To: design office
Subject: kick-off, observation aircraft

Survey firms, forest services and coast patrols want long watches from the air without hiring a crewed aircraft. We will sell them a wheeled, fixed-wing unmanned observation aircraft. It is unarmed. Plan for 120 a year. It is a middle-priced product: cost matters, but after reliability.

**Flying**
- Take-off mass up to 45 kg, with up to 11 kg of payload, camera included.
- Eight hours at 100 km/h with 7 kg of payload.
- Stall below 75 km/h with flaps; stop within 150 m on dry tarmac.
- Manoeuvres to 3.8 g. Full-mass landings at 2 m/s on the main wheels, with the nose following at 1 m/s.
- Light rain, −20 to +45 °C.

**Payload**
- Steadied day and thermal cameras that look all round, and from 15° above level to straight down.
- Other payload is fixed by M5 screws on a 50 mm grid, or by straps.
- 24 V supply, with 500 W generated on board.

**Handling**
- At most 4.5 m span, 3.2 m length and 1.2 m height.
- Two people rig it by hand, without tools, from pieces no longer than 1.9 m.
- Ground crew and remote pilot can each stop the propulsion.
- Some customers launch by catapult at up to 5 g. Their cradle grips four headed studs, two a side and 361 mm apart lengthwise, with a 10 mm neck under a 14 mm head.

**Making it**
We have machining, sheet metal, woodworking, plastics forming and final assembly. Regular suppliers do casting, forging, extrusion, moulding, printing, springs, tube and electronics. We don't laminate shells and won't set that up for this product.

---

**Eight hours decides the engine**

I start with energy. At 45 kg and a lift-to-drag ratio of 12, drag is 37 N. At 100 km/h that is 1.0 kW of thrust power, or about 1.6 kW at the shaft. Eight hours take 13 kWh, which is some 64 kg of batteries at 200 Wh/kg. So it burns petrol. With the generator's share and 0.45 kg/kWh, I expect 0.77 kg an hour. An 11 litre tank holds 8.1 kg, enough for about ten hours.

I buy a 100 cc four-stroke opposed twin, 4.5 kW at 7,000 rpm, with a 500 W starter-generator on its crankshaft.

Stall sets the wing. Its 1.33 m² need a lift coefficient of 1.25 at 75 km/h (441 N / (0.61 × 20.8² × 1.33)), which a cambered 15% section with flaps should give. The span comes to 4.0 m.

**A propeller behind the camera**

A propeller in the nose gives a simple fuselage, but the cameras then look through its disc and its exhaust passes their windows. A pusher with one tail boom needs a pylon to lift the boom over a 660 mm propeller, and that boom carries the whole tail load and its twist. Two booms pass beside the propeller, 154 mm clear of its tips, and join an inverted-V tail.

At 160 km/h, my design speed, the 0.36 m² tail, at a lift coefficient of 0.7, loads each boom with about 150 N. At 1.30 m that is 195 N·m, or 220 MPa in a 35 × 33 mm carbon tube. The front ferrule, 26 mm outside with a 19 mm bore, sees 160 MPa in 6061.

The turret sits under the forward belly. Batteries lie in the nose and further payload near the wing, so that the balance can stay in its range with and without payload.

**Thin shells without laminate**

Laminated shells would be lightest, but we don't make them. Injection tools for a metre-long shell don't pay at 120 a year. Vacuum-formed ABS needs one tool a piece, so I part the pod on its middle plane and the wing on its chord plane, where each half draws off. Pod walls are 2 mm and wing skins 1.3 mm.

Such skins buckle alone, so routed foam cores back them in the wing panels and carbon tubes take the bending. At 3.8 g the bending is 650 N·m at the pod's hooks and 370 N·m at the wing joint. That gives about 430 MPa in both the 34 × 30 mm centre spar and the 29.85 × 27 mm joiner, before the wing's own weight and the skins relieve them. I will proof-load both.

ABS grows far more than carbon: 3.9 mm along an outer panel in 45 K. Each outer panel is therefore fixed to its joiner at the root only, and slides on seven bushes beyond it. Its rear web is ABS too.

Most small sculpted pieces are sintered nylon, which needs no tools. The cowl is formed PPSU, because ABS softens near a hot engine. Ribs and lightly loaded frames are laser-cut plywood. Where the wing's hooks and the main wheels pull, the frames are 4 and 6 mm 7075 plate.

**Wheels that trail their beam**

At 2 m/s each main wheel must absorb 45 J, and I take 1,090 N as its peak. A bent 8 mm leg of 7075 is its own spring, with no strut to leak. Where it leaves the gear beam, 262 mm inboard of the wheel, it is 64 mm wide. It sees 418 MPa in bending and 115 MPa in twist, together 463 MPa. 7075-T6 typically yields near 500, but 8 mm plate is guaranteed only about 460. At the 54 mm width of its tongue, bending alone would reach 496 MPa.

The wheels stand behind the beam, so the beam levers on its two frames: 5.3 kN up on the rear one and 3.1 kN down on the front one. That rules out plywood there. A bridge under the beam holds both legs' tongues, so the hand levers don't carry the leverage.

The nose leg is a C-shaped bow milled from 7075. At 730 N and a 120 mm lever its 20 × 14 mm rounded section sees about 175 MPa.

Each brake gives 3 N·m on a 64 mm radius, so the pair pulls 94 N. From 75 km/h that stops the aircraft in about 105 m.

**What moves**

| Axis | Needs | Has, rated |
|---|---|---|
| Aileron, 160 km/h | 1.6 N·m | 2 N·m |
| Ruddervator, 160 km/h | 0.9 N·m | 1.6 N·m from two servos |
| Nose steering, standing, full payload | 2.2 N·m | 2 N·m, peak 3.2 |

The hinge figures assume a moment coefficient of 0.3. The steering figure is 108 N of wheel load × 0.8 friction × 25 mm trail. It passes the servo's rating only when the wheel is turned on the spot, and the peak torque covers that. Ailerons and flaps turn on 3 mm carbon rods, ruddervators on a bonded aramid tape.

The camera head turns on direct-drive motors of 0.3 N·m in pan and 0.15 N·m in tilt. With about 0.003 kg·m² to turn, pan has torque to spare. A gyro on the day camera steadies both axes. Two 6804 bearings carry pan, and a slip ring lets it turn endlessly.

**Rigging by hand**

The centre wing drops over the pod. Its two hooks run down a 45° ramp and then 5 mm along a nearly level seat, off which lift can't push them. A thumb screw at each rear hardpoint locks the wing; its 8 mm neck stops it sliding back, and a clip stops it turning. A tail load of 150 N a side, 1.63 m behind the hooks, puts up to 1.1 kN on each lock, so the hardpoints are milled 7075.

Draw latches close the outer wing joints. Sprung plungers lock the booms, and ring screws take up their play.

Tail leads run inside the booms to connectors that mate as the joint closes. The wing's two leads have slack, so they are plugged in before the wing is set down. In the pod, generator leads run along the left wall and engine signals along the right. The fuel hose leaves through the tank's rear neck, which is its datum, so the tank can swell forward.

**Order of building, and service**

Frames, deck and tank go into the left pod half before the right half closes it. Wings and tail are built on their spars. Then come steering, trays, turret and batteries, belly panel, legs, engine, cowl and propeller. The filling valve can be changed from outside, and each pair of tail servos comes out on its carrier once a blistered cover is off. The engine comes off its four rubber mounts as a block. The cowl slides off backwards only after the propeller is removed, which I accept.

**Check against the brief**

The changes named below are not yet in the model: it still has the turret at its higher position, for one, and of the trim weights it has only the seats, not the weights or their screws.

- *Mass and payload:* not shown with a full tank. By my budget, 26.6 kg dry with turret, 9.4 kg more payload, 0.24 kg of trim weights and a full tank make 44.3 kg. A first tally of the pieces comes nearer 29.5 kg. Full payload would then leave 5.9 kg for fuel, about 8 litres. To be weighed.
- *Eight hours at 100 km/h, stall, stopping:* to be tested. The estimates give ten hours, and 105 m if the brakes keep their torque as they heat; what lift coefficient wing and flaps reach must be worked out against the 1.25.
- *3.8 g:* to be proof-loaded.
- *Landing:* to be tested. By the sums above the leg is stressed past its guaranteed yield, and they leave out its clamp holes, its spread under load and repeated landings. Leg and beam must get wider there, and the sums be completed. The front gear frame's glue line sees about 1.6 MPa on ABS; its strength at +45 °C must be worked out. Both need a drop test.
- *Weather:* to be tested. The centre wing and tail skins are bonded to their carbon, so they have less margin in heat and cold than the outer panels.
- *Camera:* partly missed. The head pans endlessly and tilts from 20° up to 90° down, but the thermal camera sits 30 mm above the tilt axis, so the belly already covers part of its lens at level. Straight ahead, the belly cuts off the day camera above about 10°, and the nose leg, like the main legs aft, stands in the view. Before release the turret must hang lower, by the sight lines about 105 mm, so that both lenses see past the belly at 15° up straight ahead; whether the 100 mm then left under it are enough in a landing has to be checked. Its neck grows by as much, so its dampers and a rainproof closing of the belly round it have to be worked out too. Aft, past the cowl, the same view would take over 200 mm, which is all the height there is. Two questions to the buyer: may the pod cover the upward view aft? And may the legs stay in the view, or are retracting ones worth their mass and price? Steadiness is to be tested.
- *Payload fixing:* met, M5 holes on a 50 mm grid and strap windows. The tray is only 196 mm long.
- *24 V and 500 W:* not shown yet. Generator and charger are each rated at 500 W; what they give at 24 V, at cruising engine speed and in heat, has to be worked out and tested.
- *Size:* met, 4.0 × 2.85 × 1.02 m against 4.5 × 3.2 × 1.2 m.
- *Rigging:* partly missed. The longest piece is an outer wing with its tip, 1.7 m, and every rigging joint is worked by hand. The top cover over the payload and the nose trim weights still needs a hex key; its four side screws must become ring screws, like the one at its nose.
- *Stopping the engine:* met. An outside switch and the autopilot's switch are in series with the ignition.
- *Catapult:* the studs fit the cradle; 5 g is to be tested.
- *Cost:* not costed; it must be, at 120 a year, before release.

Balance is the other weak spot. I estimate a safe range of 950 to 1,055 mm behind the nose, and the dry aircraft lies at about 1,052 with only its turret and at about 954 with the whole payload. That fills the range, so it must be weighed before first flight. Removable trim weights bring each loading clear of both ends. M4 thumb screws hold them, in two T-nuts at the front of the deck and in an insert on the outer side of each tail pod. A nylon patch on each screw's thread keeps it from shaking loose; a screw that turns easily is replaced. By these figures 0.33 kg in the nose with the turret alone (26.6 × 12 / 968), or 0.12 kg on each tail pod with the whole payload (36 × 11 / 1,705 for the pair), keeps the balance 15 mm inside its range; the weighing gives their size, and at full payload they cost a little fuel. A tail weight left in when the payload comes out would put the balance behind the range, so the crew must match the weights to the loading before each flight.

design.py (build123d, millimetres) builds the pieces and their assembly, and ends with product, the parts list, where each made piece names the folder of its shop programs. Part 1 of 7:

FILE: design.py
"""X runs along the span toward the left wing, y from the nose aft, z up from the floor.
Pod pieces are drawn from the nose datum, wing and tail pieces from their leading edge."""

import math
from collections import defaultdict
from functools import cache
from itertools import accumulate

from build123d import *


BOND = 0.1  # glue line
PARTING = 0.08  # formed halves stop so far short of the plane in which they are bonded
SEAM = 0.8  # gap round covers and between modules
PLY = 4  # frames, ribs and webs
CLEAR = {2.2: 2.5, 2.5: 2.9, 2.9: 3.2, 3: 3.4, 4: 4.5, 5: 5.5, 6: 6.6, 8: 8.5}  # holes that screws pass
PILOT = {2.2: 1.7, 2.9: 2.3}  # holes for tapping screws
M3_INSERT, TIGHT = 4, 0.01  # hole for an insert or T-nut; a turned bearing seat is so much under size

# ---------------------------------------------------------------- pod
# Rows: y, half width, bottom, top, height of the widest line, fullness above, fullness below.
POD = (
    (0, 0, 397, 397, 397, 2, 2),
    (10, 27, 368, 424, 397, 2, 2.1),
    (30, 49, 344, 451, 399, 2, 2.2),
    (80, 79, 321, 489, 406, 2.1, 2.6),
    (150, 104, 312, 525, 416, 2.2, 3.1),
    (260, 123, 311, 563, 426, 2.3, 3.8),
    (400, 132, 316, 587, 436, 2.4, 4.6),
    (520, 133, 320, 589, 444, 2.5, 5.2),
    (640, 133, 325, 583, 452, 2.8, 5.7),
    (760, 133, 330, 578, 462, 3.2, 6),
    (900, 132, 336, 581, 474, 3.5, 6),
    (1050, 129, 342, 585, 478, 3.8, 6),
    (1240, 122, 351, 587, 478, 4, 6),
)
POD_STATIONS = (0.4, 3, 8, 16, 28, 45, 68, 100, 140, 190, 250, 320, 400, 490, 580, 670, 760, 855, 950, 1045, 1140, 1240)
POD_END = 1216
POD_WALL = 2
TUCK = 0.11  # the sides draw in toward the belly
KEEL = 0.012  # flat crowns fall away from the parting by this much for each step of fullness, as draft
# Seams seen from the side, as corners (y, z, radius), each cover's in its own frame, the saddle's in the pod's.
COVER, BELLY = Pos(0, 82, 423) * Rot(5.6, 0, 0), Pos(0, 108, 345) * Rot(2.7, 0, 0)
COVER_SEAM = ((-73, 44, 0), (-31, 27, 40), (0, 0, 12), (662, 0, 35), (662, 190, 0), (-73, 190, 0))
BELLY_SEAM = ((-55, -42, 0), (-17, -18, 30), (0, 0, 12), (673, 0, 15), (673, -90, 0), (-55, -90, 0))
SADDLE_SEAM = ((772, 640, 0), (772, 506, 11), (924, 513, 11), (940.5, 529.5, 0), (1260, 545.5, 0), (1260, 640, 0))
NOSE_LEDGE = ((-80, 24), (-36, 10), (-8, -14), (88, -14), (88, 18), (8, 18), (-18, 60), (-80, 60))
NOSE_SCREW_Y, COVER_SCREWS = 42, ((148, 438), (602, 483))  # y, z
BELLY_SCREWS = ((122, 337), (453, 352), (542, 357), (745, 366))
STUDS, STUD_EYE = ((797, 393), (1158, 393)), 5.5
FRONT_POINT_SCREWS = tuple((y, z) for y in (946, 968) for z in (500, 521))
REAR_POINT_SCREWS = tuple((y, z) for y in (1180, 1199) for z in (500, 522))
# The wing's hardpoints are milled fittings, bonded to the wall and to a frame, and screwed through the wall.
POINT_THREAD, POINT_R = 15.5, 4.5  # their screw holes have come through so far from the outside of the wall; radius in their pockets
FRONT_POINT, CLEVIS = (107, 985, 495, 527), (4.6, 962)  # inner face, rear end, bottom and top; width and floor of the slot for the hook
REAR_POINT, POINT_LUG = (113, 1174, 494), (88, 1187)  # inner face, front end and bottom; inner and front face of the lug under the wing lock
SWITCH_AT, MASTER_AT = (700, 452), (640, 448)  # ignition switch and battery master switch in the right wall
VENTS, VENT_D, VENT_RING = (322, 700), 10, 13  # y of the cooling air's inlet and outlet in the belly
LEDGE, LEDGE_SPLIT = 3, 300  # thickness of the strips that the covers lie on; y at which the top cover's are split to fit the printer

# Frames by their front faces
NOSE_FRAME, BAY_FRAME, WING_FRAME, FIREWALL = 190, 762, 934, 1209
FIREWALL_T, REAR_FRAME_T = 6, 6
LEDGE_DROP, LONGERON_W, LONGERON_FROM, KEEL_TOP = 14, 14, 160, 354  # the longerons lie under the cover's ledges, from this y of its frame
DECK_Z, DECK_T = 398, 6  # top face
DOUBLER_Y, DOUBLER_Z, HOUSING_FLANGE = 85, DECK_Z - 2 * DECK_T - BOND, 7  # front edge, underside
BAY = ((96, 200), (108, 290), (111.5, 370), (111.5, 752))  # half width, y: the bay is 223 wide
TRAY_T, AVIONICS_T = 3, 2
AVIONICS_TRAY, TURRET_TRAY, PAYLOAD_TRAY = (205, 378), (385, 515), (560, 756)  # from y, to y
TRAY_SCREWS = {AVIONICS_TRAY: ((92, 222), (103, 368)), TURRET_TRAY: ((104, 400), (104, 500)), PAYLOAD_TRAY: ((104, 590), (104, 690))}
PAYLOAD_Y, PAYLOAD_PITCH = 645, 50  # middle and pitch of the holes that take M5 screws of a payload
TRIM_SPOTS = ((30, 72), (-30, 72))  # x, y of the deck's seats for trim weights
WALL_WAY, WALL_WAY_D = (114.5, 438), 9  # x, z of the cable ways beside the tank
POD_PLUGS = (40, 549)  # x, z of the wing's two plugs in the bay frame
ENGINE_PLUG = (-106, WALL_WAY[1])  # x, z of the engine module's signal plug
PHASE_WAYS, PHASE_D = tuple(WALL_WAY[1] + 14 * k for k in range(3)), 3.8  # z of the generator's three leads of 4 mm2, each in a grommet of its own
GENERATOR_PLUG, GENERATOR_PLUG_D = (104, PHASE_WAYS[1]), 20
PLUG_D, PLUG_L = 16, 18

# Tank, 11 litres
# Petrol swells it by up to 2 in 100. Its rear neck is the datum; it grows forward into a soft pad, and sideways into the bands.
TANK_W, TANK_Y, TANK_Z, TANK_R, TANK_WALL = 208, (780, 1186), (372, 520), 40, 3
TANK_NECK_D, TANK_NECK_Y, TANK_NECK_Z, TANK_PORT = 60, 1207, 463, 20
FILLER_D, FILLER_X, FILLER_Y = 40, 115, 1150  # the filling neck, near the datum
FILLER_HOLE, FILLER_PLATE, FILLER_SCREWS, FILLER_EYE = 34, (58, 2), 24, 26  # the right wall's hole passes valve and bushing; the plate over it, its screws' radius and its eye
HOSE_D, HOSE_BARB, HOSE_WAY = 5, 3.4, 6.5  # petrol hose 3 x 5, its barbs, and the holes that it passes
BUNG_HOLE = 34  # in the firewall
TANK_BED, VENT_AT = 4, (40, 1185, 372)  # foam between tank and frames; x, y and z at which the vent leaves

# ---------------------------------------------------------------- wing
WING_Y, WING_Z = 865, 548
WING = Pos(0, WING_Y, WING_Z)
ROOT_CHORD, TIP_CHORD, SWEEP = 400, 290, 83
THICK, CAMBER = 0.15, 0.04  # NACA 4415, straight underneath behind FLAT_FROM
FLAT_FROM = 0.45
WING_WALL = 1.3
JOINT_X, PANEL, DIHEDRAL = 530, 1010, 0.45
CENTRE_END = JOINT_X - SEAM / 2
OUTER = WING * Pos(JOINT_X + SEAM / 2, 0, 0) * Rot(0, -DIHEDRAL, 0)
SPAR_Y, SPAR_Z, SPAR_D, SPAR_BORE = 155, 17, 34, 30
JOINER_D, JOINER_BORE, JOINER_IN, TIP_IN = 29.85, 27, 220, 90  # ground to slide in the spar
SPAR_BUSH = (32, 30, 20)  # an outer panel is fast to its joiner at the root only, and slides on these bushes as it grows and shrinks by 3.9 in 45 K
WEB_WINDOW, WEB_PITCH = (35, 13), 42  # in the outer web, which is ABS so as to grow with the skins
HINGE_FROM_TE, HINGE_Z, NOSE_R = 70, 7.3, 11
SHROUD, WEB_GAP = 7, 14  # the skins end, and the rear web stands, so far ahead of the hinge
WIRE_D, BRACKET_T, HORN_T, SLOT_W = 3, 4, 5, 5.2
SURFACE_SKIN, SURFACE_EDGE, SURFACE_CORE, CORE_EDGE = 0.6, 1.4, 6.5, 2  # skin and trailing edge of ailerons and flaps; a core begins so far behind the hinge, and ends so thick
FLOAT_W = 9.2  # one slot locates a long surface; in the others it is free to grow and shrink by 45 K
CENTRE_RIBS = (119, 447, CENTRE_END - PLY / 2)
OUTER_RIBS = (PLY / 2, PANEL - PLY / 2)
TENON, HOOK_DOWELS, HOOK_DOWEL_D = 8, ((122, 4), (302, 8)), 4  # height of the tongues in the rear web; y, z of the pins through a hook and its rib
FEED_Z, WAY_Y, WAY_Z, DOWEL_Y, DOWEL_Z = 10, 186, 16, 53, 8  # cable ways and incidence dowel
FLAP, FLAP_HINGES, FLAP_HORN = (180, 448), (205, 423), 314
AILERON, AILERON_HINGES, AILERON_HORN = (3, 880), (40, 310, 600, 845), 450
FILLER = (882.5, PANEL)  # the fixed trailing edge beside the aileron
LATCH_Y, LATCH_SCREWS, LATCH, LATCH_W, LATCH_T = 53, (500, 574), (488, 588), 14, 2
LATCH_PIVOT, LATCH_OPEN, KEEPER_D = (521, 5.5), 32, 9  # x and z of the knuckle; degrees
HOOK_X, HOOK_PIN, HOOK_WAY = 115, (108, -37), 45  # the wing goes on forward and down
HOOK_SEAT, HOOK_SEAT_SLOPE = 5, 3  # and then slides home along its underside, on a seat that lift can't push it off
HOOK_TAIL, HOOK_BEAM = (344, 12), (-1, 16)  # end and height of the tail that lies beside the lock; bottom and top of the hook at the rear web
HOOK_HOLES = ((127, -13, 14), (206, 15, 14), (228, 13, 20), (250, 11.5, 14), (270, 10, 14), (288, 9, 10))  # y, z, diameter
WING_LOCK, LOCK_SEAT, LOCK_NECK, LOCK_SHANK, LOCK_SPRING = (97, 333), 25, 37.5, 48.5, 0.5
LOCK_HEAD, LOCK_BOSS = 20.5, 17
LOCK_THREAD = (10, 10)  # outer thread and length of the steel insert that the lock screws into
CLIP_DROP, CLIP_WIRE, CLIP_HOLE = 3.7, 1.6, 2.2  # a clip goes through boss and neck, so far under the lock's shoulder
PITOT = (421, 7)  # x, z
PITOT_L = 80
FORWARD_CAMERA = (815, 556)  # y, z on the right shoulder
TIP_LOCK, TIP_LOCK_SCREWS = (47, 114, 5), 15  # from the seam, y, z of the pin; its two screws either side
# Tip and winglet: x from the seam, leading edge, trailing edge, z, roll, thickness.
TIP = (
    (0, 83, 373, 0, 0, 0.15),
    (105, 93, 373, 0, 0, 0.15),
    (210, 111, 373, 0, 0, 0.145),
    (295, 138, 373, 0, 0, 0.14),
    (335, 158, 373, 0, 0, 0.136),
    (365, 178, 373, 2.5, 9, 0.133),
    (390, 197, 375, 9, 22, 0.13),
    (420, 226, 379, 28, 46, 0.12),
    (437, 250, 385, 56, 70, 0.115),
    (443, 263, 389, 84, 86, 0.11),
)
TIP_FLAT, TIP_BLUNT = 335, 0.6  # two skins reach so far, then the printed bend
TIP_RIBS, SPIGOT = (PLY / 2, TIP_IN - PLY / 2, 215), 12
WINGLET = (
    (443, 263, 389, 84, 86, 0.11),
    (449, 290, 398, 166, 86, 0.11),
    (455, 318, 407, 248, 86, 0.11),
    (459, 341, 414, 310, 86, 0.11),
    (460.3, 356, 416, 329, 86, 0.11),
    (461.1, 380, 417, 341, 86, 0.12),
    (461.4, 402, 418, 345, 86, 0.15),
)
TIP_LAID = Rot(0, 38, 0)  # the bend lies on its back in the printer
TONGUE, TONGUE_SCREWS = (-18, 26, 66, -0.7, 5.3), (33, 59)  # the winglet's: depth, y and z in its root section; y of its screws
WINGLET_LIGHT, WINGLET_STUDS, LIGHT_SCREWS = (16, 70), ((105, 88), (130, 92)), 15  # up the winglet's outer face and back from its root's leading edge; half pitch
PRINT_WALL = 1.3

# ---------------------------------------------------------------- booms and tail
BOOM_X, BOOM_Y, BOOM_Z, BOOM_RISE = 490, 1302, 565, 1.6
BOOM = Pos(BOOM_X, BOOM_Y, BOOM_Z) * Rot(BOOM_RISE, 0, 0)
BOOM_D, BOOM_BORE, BOOM_L = 35, 33, 1228
FERRULE_D, FERRULE_OUT, FERRULE_STEP = 26, 80, 44  # its waist is bored to the step
FERRULE_LOCK, FERRULE_SCREW = 18, 52  # a sprung plunger locks each joint, and a ring screw takes up its play
PLUNGER_SEAT, PLUNGER_BOSS, PLUNGER_HOLE = 23.5, 14, 4.2  # radius at which a plunger sits; its boss, and the hole for its pin
RING_HEAD, STEEL_THREAD = 18, (12.3, 8)  # a ring that takes a finger; radius at which its steel insert begins, and the insert's length
FERRULE_IN, TAIL_FERRULE_IN = 90, 40  # bonded lengths at the wing, where the boom's moment is greatest, and at the tail
SPINE_D, SPINE_L, SPINE_STEPS, SPINE_GROOVE = 30, 243, ((101, 3.5), (150, -1), (190, -4)), (6, -2.5)  # from the mouth and height over the axis; width and floor
TAIL_SLOPE, TAIL_CHORD, TAIL_THICK, TAIL_WALL = 39, 298, 0.1, 0.9
TAIL_SPAN = BOOM_X / math.cos(math.radians(TAIL_SLOPE))
TAIL_ROOT = BOOM * Pos(0, BOOM_L, 0)
# The panel's x runs from the apex down to the boom, and its z out of the upper face.
PANEL_IN_POD = Pos(0, 1, 0) * Rot(0, TAIL_SLOPE, 0) * Pos(-TAIL_SPAN, 0, 0)
TAIL = TAIL_ROOT * PANEL_IN_POD
TAIL_SKIN = (16, 604)
TAIL_RIBS = (232, 418)  # either side of the servo frame
TAIL_SPAR_Y, TAIL_SPAR_D, TAIL_WAY_Y = 54, 16, 170
TAIL_HINGE_Y, TAIL_HINGE_Z, TAIL_WEB_GAP, TAIL_SHROUD = 232, 6, 6, (6, 1)  # the rear web stands, and the lower and the upper skin end, so far ahead of the hinge
HINGE_TAPE = (20, 0.15)  # the hinge is a woven strip, bonded under the upper skins of panel and ruddervator
RUDDER, RUDDER_MITRE, RUDDER_TAPER = (20, 602), 22, 5.3
RUDDER_SKIN, RUDDER_FRONT, RUDDER_BEND, RUDDER_FLANGE = 0.5, 2.1, 1, 11.7  # the lower skin turns up so far behind the hinge, and closes the front
# A flush cover with two closed blisters lies under each panel. The servos' arms swing in the blisters, and their links run inside the panel.
BLISTER_X, BLISTER_Y, BLISTER_W, BLISTER_H, BLISTER_SUNK = 56, (78, 103, 135), 26, 13, 1.5  # from the cover's middle; nose, crown and tail; its axis lies inside the skin
SERVO_COVER, COVER_SCREW_IN, COVER_GAP = (78, 70, 170), 6, 0.4  # half length, from y, to y
TAIL_SERVO_Z, TAIL_HORN, TAIL_HORN_T, TAIL_HORN_L = -5, (-1.5, -4.5), 4, 38  # the servos' shafts; the horn's eye from the hinge's foot on the chord
TAIL_LINK, LINK_ELBOWS, LINK_EYE, LINK_PIN, LINK_PLAY = (5, 3), ((128, -9.3), (222, -3)), 6, 3, 0.1  # depth and thickness; y and z of its bends
CARRIER_X, CARRIER_POSTS = 325, ((13, 85), (13, 135), (45, 148))  # middle of cover and servo carrier; the screws in the upper skin
CARRIER_T, CARRIER_SEAT, CARRIER_TAB, CARRIER_RIM = 2, 8, 10, 4.5  # sheet; z at which it bears on the servo frame; width of its tabs; metal round its screws
FRAME_WEB, FRAME_LEDGE, FRAME_PAD = 2, (4, 2.9), 8  # servo frame: its webs; lap and depth of the ledge round the opening; width of the pads under the screws
APEX_HINGES, LEAF_L, LEAF_W, LEAF_Z, LEAF_SCREWS, KNUCKLE_Z, KNUCKLE_D = (38, 190), 56, 8, (13.2, 17.2), (6, 40), 17.7, 9
KNUCKLE_X = -KNUCKLE_Z * math.tan(math.radians(TAIL_SLOPE))
TAIL_LOCK = (32, 114)  # the ring screws between the hinges
APEX_STRAP, STRAP_Z, STRAP_BEND = (12, 2.5, 38), 5.5, 4  # they draw both panels onto a bent strap: its width, thickness and end; its top; its inner radius
TAIL_SOCKET_D = 29  # a bonded metal sleeve takes the boom's ferrule
# Tail pod: y behind the boom's end, radius, rise of the centre.
TAIL_POD = ((0, 17.5, 0), (70, 17.5, 0), (140, 17.5, 0), (200, 16, 1), (250, 12.5, 2.5), (285, 8.5, 4.5), (310, 5, 6))
FIN_ROOT, FIN_TIP, FIN_DEPTH, FIN_CANT = (4, 222), (158, 228), 222, 3
TAIL_POD_WALL, FIN_WALL, PLUG_WALL, TAIL_POD_PLUG = 1.2, 0.85, 1, 16  # walls; how far its plug reaches between the skins

# ---------------------------------------------------------------- servos and links
# Case length, width and depth, shaft from the near end, screw pitch along and across, arm.
SERVO = dict(length=40, width=20, depth=38, shaft=10, pitch=48, across=10, arm=25, eye=3)
MINI = dict(length=35, width=15, depth=29, shaft=8, pitch=42, across=0, arm=20, eye=3)
TAIL_MINI = MINI | dict(arm=13, eye=2)
FLANGE_Z, FLANGE_T = -9, 2.5  # underside of the servo's flange, from the top of its case
ARM_Z, ARM_T, BALL_W = 3, 3, 6
LINK_Z = ARM_Z + ARM_T + BALL_W / 2  # middle of the rod over the top of the case
WING_ROD, THROTTLE_ROD, STEERING_ROD = 80, 125, 50
WING_HORN = (4, -26)  # the rod's eye from the hinge
HATCH = (-56, 27, -133, -40)  # x and y from the horn and the hinge
HATCH_SCREW_IN = 5

# ---------------------------------------------------------------- landing gear
STEM_Y, STEM_D = 145, 12
NOSE_AXLE, NOSE_TYRE, NOSE_TYRE_W, NOSE_RIM = (170, 75), 150, 31, 100
LEG_TOP, LEG_PAD, LEG_PAD_END, LEG_PAD_ROUND = 297, 15, 171, 24  # the pad under the stem: its top, thickness, rear end, and the radius of that end
# Nose leg, from its pad to its fork: y, z, width, depth, radius of the edges.
FORK_IN, FORK_T, FORK_H, FORK_REACH, FORK_LEAN = 38, 8, 24, 64, 47  # gap; a tine's thickness, depth and length; degrees from upright
FORK = Plane((0, *NOSE_AXLE)).rotated((90 + FORK_LEAN, 0, 0))  # its y runs up the tines
NOSE_LEG = (
    (130, LEG_TOP - LEG_PAD / 2, 34, LEG_PAD, 2),
    (102, 288, 26, 14.5, 5),
    (76, 280, 21, 14, 6),
    (57, 261, 20, 14, 6),
    (50, 232, 20, 14, 6),
    (56, 198, 20, 14, 6),
    (75, 167, 21, 15, 6),
    (92, 148, 27, 18, 6),
    (107, 134, 45, 22, 4),
    (*tuple(FORK.from_local_coords((0, FORK_REACH)))[1:], FORK_IN + 2 * FORK_T, FORK_H, 3),
)
GEAR_Y, BEAM_W, BEAM_HALF, BEAM_Z = 1080, 64, 88, (340, 368)
BEAM_FLOOR, BEAM_SCREWS, BEAM_SCREW_Z, BEAM_THREAD = 7, (-78, 0, 78), 360, 13
BEAM_POCKETS = ((8, 54, 28), (-54, -8, 28), (-22, 22, 20), (70, 85, 20), (-85, -70, 20))  # from x, to x, half width
BRIDGE_HALF, BRIDGE_W, BRIDGE_T, BRIDGE_SPINE, BRIDGE_SCREWS, BRIDGE_LEAD = 26, 54, 6, 7, 12, 1  # under the beam, over both legs' tongues
LEG_T, LEG_BEND = 8, 80
LEG_START, LEG_SHOULDER, LEG_KNEE, LEG_FOOT = 8, 112, (312, 158), 62
LEG_PLAN = ((0, 1080, 54), (25, 1080, 54), (80, 1082, 64), (215, 1106, 44), (355, 1125, 31), (470, 1129, 30))  # length along the leg, y, width
LEG_CLAMP, LEG_DOWELS = 62, (18, 15)  # x; x and half pitch
SAFETY_PIN, PIN_HOLE, PIN_IN = 18, 4.2, 4  # a lever's plunger: from its axis, its hole, and how far it enters
TRAIL_T, TRAIL_BOLTS, TRAIL_HOLLOW = 5, ((1129, 118), (1129, 76)), (1205, 199, 103)  # y, z and radius of the hollow in its top edge
MAIN_AXLE, MAIN_TYRE, MAIN_TYRE_W, MAIN_RIM, HALF_TRACK = (1214, 64), 128, 40, 60, 350

# ---------------------------------------------------------------- engine
PROP_Y, PROP_Z, PROP_D, PROP_ANGLE, PROP_HUB, PROP_BOLTS = 1512, 463, 660, 34, 24, 29
# Blade: radius, chord, thickness, pitch angle.
BLADE = ((15, 25, 16, 36), (50, 33, 15, 40), (100, 42, 10, 33), (160, 46, 8, 22), (220, 42, 6, 16.5), (275, 33, 4, 13), (312, 22, 3, 11.5), (330, 8, 1.5, 11))
MOUNTS, MOUNT_D, MOUNT_L = (64, 50), 25, 20
PLATE_Y, PLATE_T = FIREWALL + FIREWALL_T + MOUNT_L, 4
POSTS, CRANKCASE_Y, CYLINDER_Y, STAGGER = (45, 40), 1300, 1372, 8
THROTTLE_SERVO, THROTTLE_TRAVEL = (16, 1274, 50), 76
COWL = (
    (1217, 122, 351, 542, 478, 5, 6),
    (1300, 113, 357, 542, 470, 4.2, 4.8),
    (1400, 99, 366, 539, 463, 3.3, 3.6),
    (1460, 74, 390, 526, 463, 2.6, 2.7),
    (1492, 44, 424, 503, 463, 2.1, 2.1),
)
SCOOP = ((1300, 61, 480, 587, 530, 3.4, 3), (1350, 58, 480, 580, 526, 3.2, 3), (1410, 48, 480, 558, 515, 2.8, 3), (1470, 30, 480, 518, 498, 2.4, 3))
DUCT_X = 105  # middle of the side ducts
DUCT = ((1217, 67, 380, 523, 462, 5, 4.5), (1260, 68, 386, 522, 462, 5, 4.5), (1320, 64, 398, 520, 462, 5, 5), (1390, 63, 403, 519, 462, 5, 5), (1455, 62, 408, 518, 462, 5, 5))
COWL_WALL, COWL_SCREW, RUN_ON = 1.6, (44, 1225), 24  # x, y; hollows run on past open ends
COWL_SIDE, COWL_AIR, COWL_EXHAUST = (1438, 456, 104), (1306, 1424, 35), (1422, 1478, 19)  # to y, z, height; from y, to y, half width
FIN_R, FINS = 33, (46, 114)  # the cylinders' fins: radius; from x, to x
# A baffle stands across cowl and duct at each cylinder, so that the air from ducts and scoop has to pass between the fins. Corners (x, z) from the crankshaft
BAFFLE_RIM = ((31, 71), (57, 66), (77, 56), (88, 42), (136, 42), (156, 37), (163, 20), (163, -22), (157, -43), (140, -52), (84, -52), (76, -68), (57, -84))
BAFFLE_T, BAFFLE_GAP, BAFFLE_HEAD, BAFFLE_LUGS = 1, 0.5, (145, 26), ((68, 39), (119, 33))  # gap at the fins' tips; x and half height of the way for the head; its four screws
BAFFLE_WAYS = ((57, 50), (146, -38))  # for the fuel hose and the spark lead

# ---------------------------------------------------------------- turret
TURRET_Y, TURRET_Z, TURRET_R, DRUM_HALF = 450, 279, 75, 45
FACET, FACET_LEAN = 58, 22  # the two windows lean back from a ridge, so far from the middle
PAN, TILT = 42, 44
TURRET = Pos(0, TURRET_Y, TURRET_Z)
YOKE = TURRET * Rot(0, 0, PAN)
DRUM = YOKE * Rot(TILT, 0, 0)
YOKE_TOP, PAN_BORE, PAN_SHAFT, PAN_MOTOR = 82, 32, 20, 50
DAMPER_R, DAMPER_L = 44, 15  # radius

# ---------------------------------------------------------------- avionics
BOARD, BOARD_T, BOARD_HOLES, BOARD_AT, BOARD_LIFT = (120, 110), 1.6, (55, 50), (33, 320), 8
BOARD_PLUGS = {
    "left battery": (7, -46), "right battery": (-45, -46), "master": (-15, -40), "generator": (39, -46), "starter": (54, -18), "payload": (54, 30),
    "radio": (-54, -20), "transponder": (-54, -10), "steering": (-54, 3), "autopilot": (-54, 22),
    "right wing": (-42, 48), "throttle": (-26.5, 48), "ignition": (-15, 48), "switch": (-6, 48), "right brake": (3, 48), "left brake": (12, 48), "turret": (23.5, 48), "left wing": (39, 48),
}
# Name: size, and the middle of the face that lies on its tray. The three aerials stand on three trays.
SMALL_BOX = (34, 34, 14)
BOXES = {
    "Generator unit": ((90, 56, 30), Pos(22, VENTS[0], DECK_Z) * Rot(180, 0, 0)),
    "Autopilot": ((76, 50, 26), Pos(-66, 336, DECK_Z + AVIONICS_T)),
    "Main radio": ((76, 44, 22), Pos(-66, 285, DECK_Z + AVIONICS_T)),
    "Backup radio": (SMALL_BOX, Pos(-82, TURRET_Y, DECK_Z + TRAY_T)),
    "Gimbal driver": (SMALL_BOX, Pos(82, TURRET_Y, DECK_Z + TRAY_T)),
    "Transponder": (SMALL_BOX, Pos(60, 738, DECK_Z + TRAY_T)),
    "Payload outlet": (SMALL_BOX, Pos(-60, 738, DECK_Z + TRAY_T)),
}
TRAY_WAYS, TRAY_WAY_D = ((74, 236), (-83, 245)), 18  # x, y of the holes for the leads under the avionics tray
# The batteries lie in the nose, over the steering, so that the aircraft balances with the turret alone.
BATTERY, BATTERY_X, BATTERY_Y, BATTERY_PLUG = (48, 138, 46), 26.5, 178, 16
BATTERY_POSTS, POST_H, CAGE_FOOT, CAGE_WALL = ((70, 140), (80, 178)), 27, 6, 2
BATTERY_PLAY, BATTERY_PAD, PADS_Y, GNSS_Y = 1.5, 4, (-58, 30), 53  # foam 1.5 thick round a pack and 4 thick over it, as squeezed, leaves room to swell
RANGEFINDER_X, RANGEFINDER_Y, RANGEFINDER_PLATE = -48, 256, (46, 64, 1.5)  # beside the nose tyre's spray, and 9 clear of the tyre at any lock


# ================================================================ features and outer shapes
def block(x0, x1, y0, y1, z0, z1, mode=Mode.ADD):
    """A block between six faces."""
    add(Solid.make_box(x1 - x0, y1 - y0, z1 - z0, Plane((x0, y0, z0))), mode=mode)


def rod(a, b, d, mode=Mode.ADD):
    """A round bar, or a hole, from a to b."""
    a, b = Vector(a), Vector(b)
    add(Solid.make_cylinder(d / 2, (b - a).length, Plane(a, z_dir=b - a)), mode=mode)


def boss(seats, d, top, bottom, mode=Mode.ADD):
    """Round bosses, or holes, along the z of each seat."""
    add([Solid.make_cylinder(d / 2, top - bottom, Plane(s).offset(bottom)) for s in seats], mode=mode)


def turn(profile, mode=Mode.ADD, at=Location()):
    """A profile of (radius, z) turned about z."""
    add(at * Solid.revolve(Face(Wire.make_polygon([(r, 0, z) for r, z in profile])), 360, Axis.Z), mode=mode)


def seat(origin, way):
    """A place whose z points along way, and whose x points forward as far as it can."""
    way = Vector(way).normalized()
    ahead = Vector(0, -1, 0) if abs(way.Y) < 0.99 else Vector(1, 0, 0)
    return Plane(origin, x_dir=ahead - way * ahead.dot(way), z_dir=way).location


def flipped(place):
    """The same place on the other side of the middle."""
    p = Plane(place)
    return Plane((-p.origin.X, p.origin.Y, p.origin.Z), x_dir=(p.x_dir.X, -p.x_dir.Y, -p.x_dir.Z), z_dir=(-p.z_dir.X, p.z_dir.Y, p.z_dir.Z)).location


def both(*places):
    return [*places, *map(flipped, places)]


def point(place, *xyz):
    return (place * Pos(*xyz)).position


def ring(radius, count, start=0):
    return [(radius * math.cos(a), radius * math.sin(a)) for a in (math.radians(start + 360 * k / count) for k in range(count))]


def corners(a, b):
    return [(i * a, j * b) for i in (1, -1) for j in (1, -1)]


def blend(rows, at):
    """The values at a place between rows, on curves that never overshoot them."""
    k = max(i for i in range(len(rows) - 1) if i == 0 or rows[i][0] <= at)
    rates = [[(v - u) / (b[0] - a[0]) for u, v in zip(a[1:], b[1:])] for a, b in zip(rows, rows[1:])]
    slopes = [rates[0], *([2 * p * q / (p + q) if p * q > 0 else 0 for p, q in zip(a, b)] for a, b in zip(rates, rates[1:])), rates[-1]]
    h = rows[k + 1][0] - rows[k][0]
    t = (at - rows[k][0]) / h
    return [(1 + 2 * t) * (1 - t) ** 2 * a + t * (1 - t) ** 2 * h * p + t * t * (3 - 2 * t) * b + t * t * (t - 1) * h * q
            for a, b, p, q in zip(rows[k][1:], rows[k + 1][1:], slopes[k], slopes[k + 1])]


@cache
def row_at(rows, y):
    return blend([(math.sqrt(r[0]), *r[1:]) for r in rows], math.sqrt(y))


def hull_point(rows, y, angle, inset=0):
    """A point of a hull at an angle from its keel, inset square to the skin."""
    if inset:
        along = hull_point(rows, y + 0.05, angle) - hull_point(rows, y - 0.05, angle)
        around = hull_point(rows, y, angle + 0.001) - hull_point(rows, y, angle - 0.001)
        return hull_point(rows, y, angle) - along.cross(around).normalized() * inset
    half, bottom, top, mid, above, below = row_at(rows, y)
    u, v = math.sin(angle), -math.cos(angle)
    power, height, tuck = (above, top - mid, 0) if v > 0 else (below, mid - bottom, TUCK)
    r = (abs(u) ** power + abs(v) ** power) ** (-1 / power)
    keel = KEEL * (power - 2) * (2.5 if rows is COWL and v > 0 else 1)  # the cowl's top is low and wide
    return Vector(half * r * u * (1 - tuck * (r * v) ** 2), y, mid + height * r * v * (1 - keel * abs(r * u)))


@cache
def hull(rows, inset=0, past=0):
    """A smooth body through rows, or what lies inset under its skin; past carries it beyond open ends."""
    first, last = rows[0][0], rows[-1][0]
    stations = POD_STATIONS if rows is POD else sorted({first - past, *(first + (last - first) * k / 12 for k in range(13)), last + past})
    wires = []
    for y in stations:
        points = [hull_point(rows, y, k * math.pi / 20, inset) for k in range(40)]
        if y in (stations[0], stations[-1]):
            level = y + inset * (rows is POD and y == stations[0])
            points = [Vector(p.X, level, p.Z) for p in points]
        wires.append(Wire([Edge.make_spline(points, periodic=True, parameters=list(range(41)))]))
    return Solid.make_loft(wires)


def on_skin(solid, start, way):
    """The seat where a line from start leaves a body."""
    spot, normal = max(solid.find_intersection_points(Axis(start, way)), key=lambda hit: hit[0].dot(Vector(way)))
    return seat(spot, normal)


@cache
def on_pod(y, z, side=1):
    return on_skin(hull(POD), (0, y, z), (side, 0, 0))


def pod_seats(spots, sides=(1,)):
    return [on_pod(y, z, side) for side in sides for y, z in spots]


@cache
def nose_seat():
    return on_skin(hull(POD), (0, NOSE_SCREW_Y, DECK_Z), (0, 0, 1))


@cache
def opening(seam, grow=0):
    """All that lies beyond a seam, across the whole pod."""
    with BuildPart() as p:
        with BuildSketch(Plane.YZ) as s:
            Polygon(*[c[:2] for c in seam], align=None)
            for y, z, radius in seam:
                if radius:
                    fillet(s.vertices().sort_by_distance((y, z, 0))[0], radius)
            if grow:
                offset(amount=grow, kind=Kind.INTERSECTION)
        extrude(amount=200, both=True)
    return p.part


def aerofoil(s, thick, camber):
    """Height of the skin over the chord line at s * s of the chord: above for s > 0, below for s < 0."""
    x = s * s
    if camber and s < 0 and x > FLAT_FROM + 1e-9:
        start = aerofoil(-math.sqrt(FLAT_FROM), thick, camber)
        return start + (-0.0105 * thick - start) * (x - FLAT_FROM) / (1 - FLAT_FROM)
    half = 5 * thick * (0.2969 * abs(s) - 0.126 * x - 0.3516 * x**2 + 0.2843 * x**3 - 0.1015 * x**4)
    mean = camber * ((0.8 * x - x * x) / 0.16 if x < 0.4 else (0.2 + 0.8 * x - x * x) / 0.36)
    return mean + math.copysign(half, s)


def closed(points):
    return Wire([Edge.make_spline(points, parameters=list(range(len(points)))), Edge.make_line(points[-1], points[0])])


def foil_points(chord, thick, camber, inset, blunt, reach=1):
    """Round a section in the yz plane, from below to above, with its leading edge at the origin."""
    def skin(s):
        return Vector(0, chord * s * s, chord * aerofoil(s, thick, camber) + blunt / 2 * s**3)

    points = []
    for k in range(-14, 15):
        s = k / 14 * reach
        way = (skin(s + 1e-4) - skin(s - 1e-4)).normalized()
        points.append(skin(s) + Vector(0, way.Z, -way.Y) * inset)
    return points


def foil(chord, thick, camber, inset=0, blunt=0):
    """A closed section. An inset one stops short of the trailing edge."""
    return closed(foil_points(chord, thick, camber, inset, blunt, 0.92 if inset else 1))


def foil_room(chord, thick, camber, wall):
    """The hollow of a small printed section."""
    points, start, end = [], 3 * wall, chord - (2.2 * wall + 1.5) / (2 * thick)
    for k in range(-10, 11):
        s = math.sqrt((start + (end - start) * (k / 10) ** 2) / chord)
        top, bottom = chord * aerofoil(s, thick, camber), chord * aerofoil(-s, thick, camber)
        half = max((top - bottom) / 2 - 1.1 * wall, 0.4) * math.tanh(k / 1.5)
        points.append(Vector(0, chord * s * s, (top + bottom) / 2 + half))
    return closed(points)


def outer_section(x, inset=0):
    return Pos(x, SWEEP * x / PANEL, 0) * foil(ROOT_CHORD + (TIP_CHORD - ROOT_CHORD) * x / PANEL, THICK, CAMBER, inset)


@cache
def wing_body(which, inset=0):
    """The whole "centre", "outer" or "tail" panel, running on past its ends."""
    if which == "outer":
        return Solid.make_loft([outer_section(x, inset) for x in (-20, PANEL + 20)], ruled=True)
    if which == "centre":
        return Solid.extrude(Pos(-JOINT_X - 20, 0, 0) * Face(foil(ROOT_CHORD, THICK, CAMBER, inset)), (2 * JOINT_X + 40, 0, 0))
    return Solid.extrude(Pos(-20, 0, 0) * Face(foil(TAIL_CHORD, TAIL_THICK, 0, inset)), (TAIL_SPAN + 40, 0, 0))


def tip_frame(row):
    x, lead, _, z, roll, _ = row
    return Pos(x, lead, z) * Rot(0, -roll, 0)


def tip_body(rows, wall=0, first=0):
    """The tip's bend or the winglet from a row on, or its hollow."""
    def cut(row):
        chord, camber = row[2] - row[1], CAMBER * (1 - row[4] / 170)
        return foil_room(chord, row[5], camber, wall) if wall else foil(chord, row[5], camber, blunt=TIP_BLUNT)

    run = list(accumulate((math.dist(a[:4], b[:4]) for a, b in zip(rows, rows[1:])), initial=0))
    steps = [blend([(s, *r) for s, r in zip(run, rows)], run[first] + (run[-1] - run[first]) * k / 16) for k in range(17)]
    return Solid.make_loft([tip_frame(r) * cut(r) for r in steps])


@cache
def tip_bend(wall=0):
    return tip_body(TIP, wall, [row[0] for row in TIP].index(TIP_FLAT))


def tip_section(x, inset=0, upper=None):
    """A section of the tip's flat part, or one side of it, run on past the trailing edge and through the chord plane."""
    lead, trail, _, _, thick = blend(TIP, x)
    if upper is None:
        return Pos(x, lead, 0) * foil(trail - lead, thick, CAMBER, inset, TIP_BLUNT)
    side = foil_points(trail - lead, thick, CAMBER, inset, TIP_BLUNT)[14::1 if upper else -1]
    side.append(side[-1] + (side[-1] - side[-2]).normalized() * 15)
    floor = -10 if upper else 10
    feet = [side[-1], Vector(0, side[-1].Y + 1, floor), Vector(0, side[0].Y - 0.8, floor), side[0]]
    lengths = list(accumulate((abs(b.Y - a.Y) ** 0.5 for a, b in zip(side, side[1:])), initial=0))
    return Pos(x, lead, 0) * Wire([Edge.make_spline(side, parameters=lengths), *Wire.make_polygon(feet, close=False).edges()])


@cache
def tip_flat(inset=0, upper=None):
    """The tip's flat part, running on past its ends."""
    return Solid.make_loft([tip_section(-12 + (TIP_FLAT + 24) * k / 12, inset, upper) for k in range(13)])


def hollowed(body, room, place=Location()):
    """A body less a room that opens only through its flat root, the yz plane of a place."""
    plane = Plane(place * Plane.YZ.location)
    faces = body.faces() + split(room, plane, mode=Mode.PRIVATE).faces()
    root, *mouths = [f for f in faces if abs(plane.to_local_coords(f.center()).Z) < 0.001]
    return Solid(Shell([*(f for f in faces if f != root and f not in mouths), (root - mouths).faces()[0]]))


def fin_body(wall=0):
    """The fin under a tail pod, or its hollow."""
    wires = []
    for depth, trim in ((19, 0), (FIN_DEPTH - 9, 0)) if wall else ((0, 0), (FIN_DEPTH - 7, 0), (FIN_DEPTH - 2, 3), (FIN_DEPTH, 10)):
        lead, trail = (a + (b - a) * depth / FIN_DEPTH for a, b in zip(FIN_ROOT, FIN_TIP))
        chord, thick = trail - lead - 2 * trim, 0.075 + 0.03 * depth / FIN_DEPTH
        cut = foil_room(chord, thick, 0, wall) if wall else foil(chord, thick, 0, blunt=0.8)
        wires.append(Rot(0, 90 - FIN_CANT, 0) * Pos(depth, lead + trim, 0) * cut)
    return Solid.make_loft(wires, ruled=True)


def round_body(rows):
    """A body of circles along y: rows of y, radius, height of the centre."""
    return Solid.make_loft([Wire.make_circle(r, Plane((0, y, z), x_dir=(0, 0, -1), z_dir=(0, 1, 0))) for y, r, z in rows])


def other_hand(piece):
    with BuildPart() as p:
        add(piece)
        mirror(about=Plane.YZ, mode=Mode.REPLACE)
    return p.part


# ================================================================ pod
GEAR_FRAMES = (GEAR_Y - BEAM_W / 2 - PLY, GEAR_Y + BEAM_W / 2)
HOUSING_SCREWS = [(x, STEM_Y + y) for x, y in ring(18.5, 4, 45)]
STEERING_SERVO = Pos(-STEERING_ROD, STEM_Y, DECK_Z - FLANGE_Z) * Rot(0, 0, 180)
WALL_WAYS = [(s * WALL_WAY[0], WALL_WAY[1] + dz) for s in (1, -1) for dz in (0, -20)] + [(WALL_WAY[0], z) for z in PHASE_WAYS[1:]]
STUD_PADS = ((BAY_FRAME + PLY + BOND, 840), (1134, FIREWALL - BOND))  # from y, to y
MOUNT_SPOTS = [(x, PROP_Z + z) for x, z in corners(*MOUNTS)]
BELLY_WAY_D = (8.2, HOSE_WAY)
LONGERON = COVER * Pos(0, 0, -LEDGE_DROP - BOND - PLY / 2)


def across(y):
    """The plane of a frame: x to the left wing, its y up."""
    return Plane((0, y, 0), x_dir=(1, 0, 0), z_dir=(0, -1, 0))


@cache
def pod_shell():
    with BuildPart() as p:
        add(hull(POD))
        add(hull(POD, POD_WALL), mode=Mode.SUBTRACT)
    return p.part


@cache
def pod_side():
    with BuildPart() as p:
        add(pod_shell())
        block(PARTING, 200, -10, POD_END, 200, 700, Mode.INTERSECT)
        add([COVER * opening(COVER_SEAM), BELLY * opening(BELLY_SEAM), opening(SADDLE_SEAM)], mode=Mode.SUBTRACT)
        with BuildSketch(Pos(0, GEAR_Y, 300)):
            RectangleRounded(2 * BEAM_HALF + SEAM, BEAM_W + SEAM, 4.4)
        extrude(amount=90, mode=Mode.SUBTRACT)
        boss(pod_seats(STUDS), CLEAR[6], 1, -4, Mode.SUBTRACT)
        boss(pod_seats(FRONT_POINT_SCREWS + REAR_POINT_SCREWS), CLEAR[3], 1, -4, Mode.SUBTRACT)
        for way, d in zip(belly_ways(), BELLY_WAY_D):
            boss([way], d, 1, -4, Mode.SUBTRACT)
    return p.part


@cache
def belly_ways():
    """For a brake's socket, and for the vent or as a drain."""
    return [on_skin(hull(POD), (x, y, 400), (0, 0, -1)) for x, y in ((70, 1128), VENT_AT[:2])]


def make_left_pod_half():
    return pod_side()


def filler_seat():
    return on_pod(FILLER_Y, TANK_NECK_Z, -1)


def filler_screw_seats():
    return pod_seats([(FILLER_Y + y, TANK_NECK_Z + z) for y, z in ring(FILLER_SCREWS, 3, 90)], [-1])


def right_wall_holes():
    return [(on_pod(*SWITCH_AT, -1), 6.2), (on_pod(*MASTER_AT, -1), 12.2), (filler_seat(), FILLER_HOLE), *((s, CLEAR[2.9]) for s in filler_screw_seats())]


def make_right_pod_half():
    with BuildPart() as p:
        add(other_hand(pod_side()))
        for place, d in right_wall_holes():
            boss([place], d, 1, -4, Mode.SUBTRACT)
    return p.part


def cover_seats():
    return [nose_seat(), *both(*pod_seats(COVER_SCREWS))]


def make_top_cover():
    with BuildPart() as p:
        add(COVER.inverse() * pod_shell())
        add(opening(COVER_SEAM, -SEAM), mode=Mode.INTERSECT)
        boss([COVER.inverse() * s for s in cover_seats()], CLEAR[4], 1, -4, Mode.SUBTRACT)
    return p.part


BELLY_HOLES = ((0, TURRET_Y, 2 * TURRET_R + 8), (0, STEM_Y, 30), (RANGEFINDER_X, RANGEFINDER_Y, 26))  # x, y, diameter


@cache
def under_pod(x, y):
    return on_skin(hull(POD), (x, y, DECK_Z), (0, 0, -1))


def vent_seats():
    return [under_pod(x, at + y) for at in VENTS for x, y in ((0, 0), *ring(VENT_RING, 6))]

def plate_seats():
    return [under_pod(RANGEFINDER_X + x, RANGEFINDER_Y + y) for x, y in corners(RANGEFINDER_PLATE[0] / 2 - 6, RANGEFINDER_PLATE[1] / 2 - 6)]


def make_rangefinder_plate():
    width, length, thickness = RANGEFINDER_PLATE
    with BuildPart() as p:
        with BuildSketch(Pos(RANGEFINDER_X, RANGEFINDER_Y, 290)):
            RectangleRounded(width, length, 6)
            Circle(11.5, mode=Mode.SUBTRACT)
        extrude(amount=40)
        add(hull(POD, -thickness - 3 * BOND), mode=Mode.INTERSECT)
        add(hull(POD, -3 * BOND), mode=Mode.SUBTRACT)
        boss(plate_seats(), CLEAR[2.2], 3, -1, Mode.SUBTRACT)
    return p.part


def make_belly_panel():
    with BuildPart() as p:
        add(BELLY.inverse() * pod_shell())
        add(opening(BELLY_SEAM, -SEAM), mode=Mode.INTERSECT)
        boss([BELLY.inverse() * s for s in both(*pod_seats(BELLY_SCREWS))], CLEAR[4], 1, -4, Mode.SUBTRACT)
        for x, y, d in BELLY_HOLES:
            boss([Pos(x, belly_y(y), 0)], d, 0, -70, Mode.SUBTRACT)
        boss([BELLY.inverse() * s for s in vent_seats()], VENT_D, 1, -4, Mode.SUBTRACT)
        boss([BELLY.inverse() * s for s in plate_seats()], PILOT[2.2], 1, -4, Mode.SUBTRACT)
    return p.part


def belly_y(y):
    return point(BELLY.inverse(), 0, y, row_at(POD, y)[1]).Y


def ledge(frame, outline, seats, from_x=-200, thickness=LEDGE, insert=5):
    """A strip bonded inside the pod, on which a cover lies, with bosses for its inserts."""
    with BuildPart() as p:
        with BuildSketch(Plane(frame * Plane.YZ.offset(from_x).location)):
            Polygon(*outline, align=None)
        extrude(amount=200 - from_x)
        add(hull(POD, POD_WALL + thickness), mode=Mode.SUBTRACT)
        if seats:
            boss(seats, 2 * insert + 1, -1, -11)
            boss(seats, insert, 0, -12, Mode.SUBTRACT)
        add(hull(POD, POD_WALL + BOND), mode=Mode.INTERSECT)
    return p.part


def make_nose_ledge():
    return ledge(COVER, NOSE_LEDGE, [nose_seat(), *both(on_pod(*COVER_SCREWS[0]))])


@cache
def make_left_cover_ledge():
    return ledge(COVER, ((LEDGE_SPLIT, -LEDGE_DROP), (620, -LEDGE_DROP), (620, 17), (500, 17), (490, 9), (LEDGE_SPLIT, 9)), pod_seats(COVER_SCREWS[1:]), 60, LEDGE + 1)


def make_right_cover_ledge():
    return other_hand(make_left_cover_ledge())


@cache
def make_left_front_ledge():
    return ledge(COVER, ((88.2, -LEDGE_DROP), (LEDGE_SPLIT - 2 * BOND, -LEDGE_DROP), (LEDGE_SPLIT - 2 * BOND, 9), (88.2, 9)), [], 60, LEDGE + 1)


def make_right_front_ledge():
    return other_hand(make_left_front_ledge())


def make_cover_bow():
    """Under the cover's rear seam, so that rain runs off to the sides."""
    return ledge(COVER, ((620.2, -LEDGE_DROP), (674, -LEDGE_DROP), (674, 190), (650, 190), (650, 35), (620.2, 12)), [])


def make_belly_bow():
    return ledge(BELLY, ((3, -50), (20, -50), (20, 12), (40, 12), (40, 24), (3, 24)), both(on_pod(*BELLY_SCREWS[0])), thickness=2 * LEDGE)


@cache
def make_left_belly_ledge():
    return ledge(BELLY, ((328, -17), (650, -17), (650, 12), (328, 12)), pod_seats(BELLY_SCREWS[1:]), 95)


def make_right_belly_ledge():
    return other_hand(make_left_belly_ledge())


@cache
def stud_pad(k):
    """Spreads a catapult stud's load over the wall, and butts on a frame."""
    (y0, y1), z = STUD_PADS[k], STUDS[k][1]
    return ledge(Location(), ((y0, z - 13), (y1, z - 13), (y1, z + 19), (y0, z + 19)), pod_seats(STUDS[k:k + 1]), 60, 2 * LEDGE, 7)


def make_left_front_stud_pad():
    return stud_pad(0)


def make_right_front_stud_pad():
    return other_hand(stud_pad(0))


def make_left_rear_stud_pad():
    return stud_pad(1)


def make_right_rear_stud_pad():
    return other_hand(stud_pad(1))


def pod_section(plane, gap):
    return (hull(POD, POD_WALL + gap) & plane * Face.make_rect(4000, 4000)).faces()[0]


def frame_blank(y, thickness, bottom, top, gap=0.2):
    """A plate across the pod, from its front face at y."""
    with BuildPart(mode=Mode.PRIVATE) as p:
        extrude(Pos(0, -thickness / 2, 0) * pod_section(across(y + thickness / 2), gap), thickness, dir=(0, 1, 0))
        block(0, 200, y - 1, y + 20, bottom, top, Mode.INTERSECT)
        mirror(about=Plane.YZ)
    add(p.part)


def frame_holes(y, spots, d):
    boss([seat((x, y, z), (0, 1, 0)) for x, z in spots], d, 10, -1, Mode.SUBTRACT)


def frame_window(y, z, width, height, radius):
    with BuildSketch(across(y)) as s:
        with Locations((0, z)):
            RectangleRounded(width, height, radius)
    extrude(s.sketch, 10, both=True, mode=Mode.SUBTRACT)


def wall_ways(y):
    frame_holes(y, WALL_WAYS, WALL_WAY_D)


def make_nose_frame():
    with BuildPart() as p:
        frame_blank(NOSE_FRAME, PLY, 356, DECK_Z - DECK_T - BOND, 0.4)
        frame_window(NOSE_FRAME, 374, 110, 14, 6)
    return p.part


def make_bay_frame():
    """A closed wall between the tank and the bay."""
    notch = point(LONGERON, 0, (BAY_FRAME + PLY / 2 - LONGERON.position.Y) / Plane(LONGERON).y_dir.Y, 0).Z
    inner = on_pod(BAY_FRAME, notch).position.X - POD_WALL - LONGERON_W - 0.5
    with BuildPart() as p:
        frame_blank(BAY_FRAME, PLY, 300, 600)
        frame_holes(BAY_FRAME, [(s * POD_PLUGS[0], POD_PLUGS[1]) for s in (1, -1)], PLUG_D + 2 * BOND)
        wall_ways(BAY_FRAME)
        for s in (1, -1):
            block(*sorted((s * inner, s * 140)), BAY_FRAME - 1, BAY_FRAME + PLY + 1, notch - PLY / 2 - 0.3, notch + PLY / 2 + 0.3, Mode.SUBTRACT)
    return p.part


def make_longeron():
    """Bonded along the wall, from the batteries through the bay frame to the wing frame; about the middle of its thickness."""
    plane = Plane(LONGERON)
    wall = plane.to_local_coords(pod_section(plane, 2 * BOND))
    end = (WING_FRAME - BOND - point(LONGERON, 0, 0, -PLY / 2).Y) / plane.y_dir.Y
    with BuildPart() as p:
        extrude(wall, PLY / 2, dir=(0, 0, 1), both=True)
        extrude(Pos(-LONGERON_W, 0, 0) * wall, PLY, dir=(0, 0, 1), both=True, mode=Mode.SUBTRACT)
        block(50, 200, LONGERON_FROM, end, -PLY, PLY, Mode.INTERSECT)
    return p.part


KEEL_LAP = KEEL_TOP - 7


def make_keel():
    """Laps the seam of the pod's halves, and is halved into the wing frame."""
    with BuildPart() as p:
        extrude(pod_section(Plane.YZ, 2 * BOND), PLY / 2, dir=(1, 0, 0), both=True)
        block(-PLY, PLY, BAY_FRAME + PLY + BOND, GEAR_FRAMES[0] - BOND, 300, KEEL_TOP, Mode.INTERSECT)
        block(-PLY, PLY, WING_FRAME - BOND, WING_FRAME + PLY + BOND, KEEL_LAP - BOND, 400, Mode.SUBTRACT)
    return p.part


def tank_frame(y, thickness, top):
    frame_blank(y, thickness, 300, top)
    frame_window(y, sum(TANK_Z) / 2, TANK_W + 2 * TANK_BED, TANK_Z[1] - TANK_Z[0] + 2 * TANK_BED, TANK_R + TANK_BED)
    wall_ways(y)


def make_wing_frame():
    """Takes the thrust and the twist of the two front hardpoints."""
    with BuildPart() as p:
        tank_frame(WING_FRAME, PLY, 521)
        block(-PLY / 2 - BOND, PLY / 2 + BOND, WING_FRAME - 1, WING_FRAME + PLY + 1, 300, KEEL_LAP, Mode.SUBTRACT)
        frame_holes(WING_FRAME, [(s * x, 354) for x in (22, 44) for s in (1, -1)], 16)
    return p.part


def gear_frame(y, thickness, top):
    with BuildPart() as p:
        tank_frame(y, thickness, top)
        frame_holes(y, [(x, BEAM_SCREW_Z) for x in BEAM_SCREWS], CLEAR[5])
    return p.part


def make_front_gear_frame():
    return gear_frame(GEAR_FRAMES[0], PLY, 480)


def make_rear_gear_frame():
    return gear_frame(GEAR_FRAMES[1], REAR_FRAME_T, 532)


def make_firewall():
    with BuildPart() as p:
        frame_blank(FIREWALL, FIREWALL_T, 300, 541, 0.25)
        frame_holes(FIREWALL, MOUNT_SPOTS, CLEAR[6])
        frame_holes(FIREWALL, [(0, TANK_NECK_Z)], BUNG_HOLE)
        frame_holes(FIREWALL, [VENT_AT[::2], (-100, WALL_WAY[1] - 20)], HOSE_WAY)
        frame_holes(FIREWALL, [ENGINE_PLUG], PLUG_D + 2 * BOND)
        frame_holes(FIREWALL, [GENERATOR_PLUG], GENERATOR_PLUG_D + 2 * BOND)
    return p.part


POST_SPOTS = [(s * x, y) for x, y in BATTERY_POSTS for s in (1, -1)]


def tray_spots(tray):
    return [(s * x, y) for x, y in TRAY_SCREWS[tray] for s in (1, -1)]


def steering_servo_spots():
    return [tuple((STEERING_SERVO * s).position)[:2] for s in servo_seats(SERVO)]


def make_bay_deck():
    with BuildPart() as p:
        extrude(pod_section(Plane.XY.offset(DECK_Z - DECK_T), 0.15), DECK_T, dir=(0, 0, 1))
        block(-200, 200, 45, BAY_FRAME - BOND, 300, 500, Mode.INTERSECT)
        with BuildSketch(Plane.XY.offset(DECK_Z)):
            Polygon(*BAY, *[(-x, y) for x, y in BAY[::-1]], align=None)
            with Locations([spot for tray in TRAY_SCREWS for spot in tray_spots(tray)]):
                Circle(11.5, mode=Mode.SUBTRACT)
            with Locations([spot for tray in TRAY_SCREWS for spot in tray_spots(tray)]):
                Circle(2.75)  # T-nuts
            with Locations(TRIM_SPOTS):
                Circle(2.75)
            with Locations((0, STEM_Y)):
                Circle(11.2)
            with Locations(HOUSING_SCREWS + POST_SPOTS):
                Circle(CLEAR[4] / 2)
            with Locations((-STEERING_ROD, STEM_Y + SERVO["shaft"] - SERVO["length"] / 2)):
                Rectangle(SERVO["width"] + 0.6, SERVO["length"] + 0.6)
            with Locations(steering_servo_spots()):
                Circle(CLEAR[3] / 2)
            with Locations((50, 130), (0, 85)):
                Circle(15)
        extrude(amount=-DECK_T, mode=Mode.SUBTRACT)
    return p.part


def make_deck_doubler():
    """Bonded under the deck, where the nose leg's moment comes in."""
    with BuildPart() as p:
        extrude(pod_section(Plane.XY.offset(DOUBLER_Z), 0.15), DECK_T, dir=(0, 0, 1))
        block(-200, 200, DOUBLER_Y, NOSE_FRAME - BOND, 300, 500, Mode.INTERSECT)
        with BuildSketch(Plane.XY.offset(DECK_Z)):
            with Locations((0, STEM_Y)):
                Circle(11.2)
            with Locations(HOUSING_SCREWS + POST_SPOTS):
                Circle(CLEAR[4] / 2)
            with Locations((-STEERING_ROD, STEM_Y + SERVO["shaft"] - SERVO["length"] / 2)):
                RectangleRounded(SERVO["width"] + 3, SERVO["pitch"] + 13, 4)
        extrude(amount=-3 * DECK_T, mode=Mode.SUBTRACT)
    return p.part


def tray_blank(tray, thickness, holes):
    """A tray that lies on the deck's ears, with M3 holes for what it carries."""
    (front, _), (rear, _) = TRAY_SCREWS[tray]
    with BuildSketch() as s:
        Polygon((front + 9, tray[0]), (rear + 9, tray[1]), (-rear - 9, tray[1]), (-front - 9, tray[0]), align=None)
        fillet(s.vertices(), 6)
        with Locations(tray_spots(tray)):
            Circle(CLEAR[4] / 2, mode=Mode.SUBTRACT)
        with Locations(holes + [tuple(s.position)[:2] for name in boxes_on(tray) for s in box_seats(name)]):
            Circle(CLEAR[3] / 2, mode=Mode.SUBTRACT)
    extrude(s.sketch, thickness, dir=(0, 0, 1))


def box_screws(size):
    return [(s * (size[0] / 2 - 7), s * (size[1] / 2 - 7)) for s in (1, -1)]


def boxes_on(tray):
    return [name for name, (_, place) in BOXES.items() if tray[0] < place.position.Y < tray[1]]


def box_seats(name, thickness=0):
    """Where the heads of a box's screws lie, on the far side of its tray."""
    size, place = BOXES[name]
    return [place * Pos(x, y, -thickness) * Rot(180, 0, 0) for x, y in box_screws(size)]


RANGEFINDER_SEATS = [Pos(s * 11, 0, 0) for s in (1, -1)]
RANGEFINDER_SCREWS = [(RANGEFINDER_X + s.position.X, RANGEFINDER_Y) for s in RANGEFINDER_SEATS]
BOARD_SPOTS = [(BOARD_AT[0] + x, BOARD_AT[1] + y) for x, y in corners(*BOARD_HOLES)]
BOARD_Z, BATTERY_Z = DECK_Z + AVIONICS_T + BOARD_LIFT, DECK_Z + POST_H + TRAY_T  # undersides
CAGE = (2 * (BATTERY_X + BATTERY_PLAY + CAGE_WALL) + BATTERY[0], BATTERY[1] + 2 * (BATTERY_PLAY + CAGE_WALL), BATTERY[2] + BATTERY_PAD + CAGE_WALL)
CAGE_FEET = [Pos(x, y - BATTERY_Y, 0) for x, y in POST_SPOTS]


def cage_feet():
    with BuildSketch() as s:
        for foot in CAGE_FEET:
            x, y, _ = foot.position
            with Locations((x / 2, y)):
                SlotCenterToCenter(abs(x), 16)
    return s.sketch


def make_battery_tray():
    """On four posts, about the middle of the batteries."""
    with BuildPart() as p:
        with BuildSketch():
            RectangleRounded(*CAGE[:2], 3)
            add(cage_feet())
            with Locations(CAGE_FEET):
                Circle(CLEAR[4] / 2, mode=Mode.SUBTRACT)
            with Locations((BATTERY_X, 36), (-BATTERY_X, 36)):
                RectangleRounded(32, 50, 8, mode=Mode.SUBTRACT)
        extrude(amount=TRAY_T)
    return p.part


def make_turret_tray():
    with BuildPart() as p:
        tray_blank(TURRET_TRAY, TRAY_T, [])
        boss([Pos(0, TURRET_Y, 0)], 66, 5, -1, Mode.SUBTRACT)
        boss([Pos(x, TURRET_Y + y, 0) for x, y in ring(DAMPER_R, 4, 45)], CLEAR[4], 5, -1, Mode.SUBTRACT)
        with BuildSketch(Pos(0, TURRET_Y, 0)):
            with Locations(corners(68, 38)):
                RectangleRounded(46, 30, 10)
            with Locations((0, 49), (0, -49)):
                SlotOverall(54, 16)
        extrude(amount=TRAY_T, mode=Mode.SUBTRACT)
    return p.part


def make_avionics_tray():
    """Aluminium, to spread the heat of the radio and the generator unit."""
    with BuildPart() as p:
        tray_blank(AVIONICS_TRAY, AVIONICS_T, BOARD_SPOTS + RANGEFINDER_SCREWS)
        boss([Pos(x, y, 0) for x, y in TRAY_WAYS], TRAY_WAY_D, 5, -1, Mode.SUBTRACT)
    return p.part


def make_payload_tray():
    """Near the wing, where the full payload leaves the balance in its range. Screws go through its holes, straps through its windows."""
    with BuildPart() as p:
        tray_blank(PAYLOAD_TRAY, TRAY_T, [])
        with BuildSketch(Pos(0, PAYLOAD_Y, 0)):
            with GridLocations(PAYLOAD_PITCH, PAYLOAD_PITCH, 4, 3):
                Circle(CLEAR[5] / 2)
            with GridLocations(PAYLOAD_PITCH, PAYLOAD_PITCH, 3, 2):
                RectangleRounded(40, 34, 10)
            with Locations((0, 85)):
                RectangleRounded(70, 32, 10)
            with GridLocations(PAYLOAD_PITCH, 1, 3, 1), Locations((0, -68)):
                RectangleRounded(40, 18, 8)
        extrude(amount=TRAY_T, mode=Mode.SUBTRACT)
    return p.part
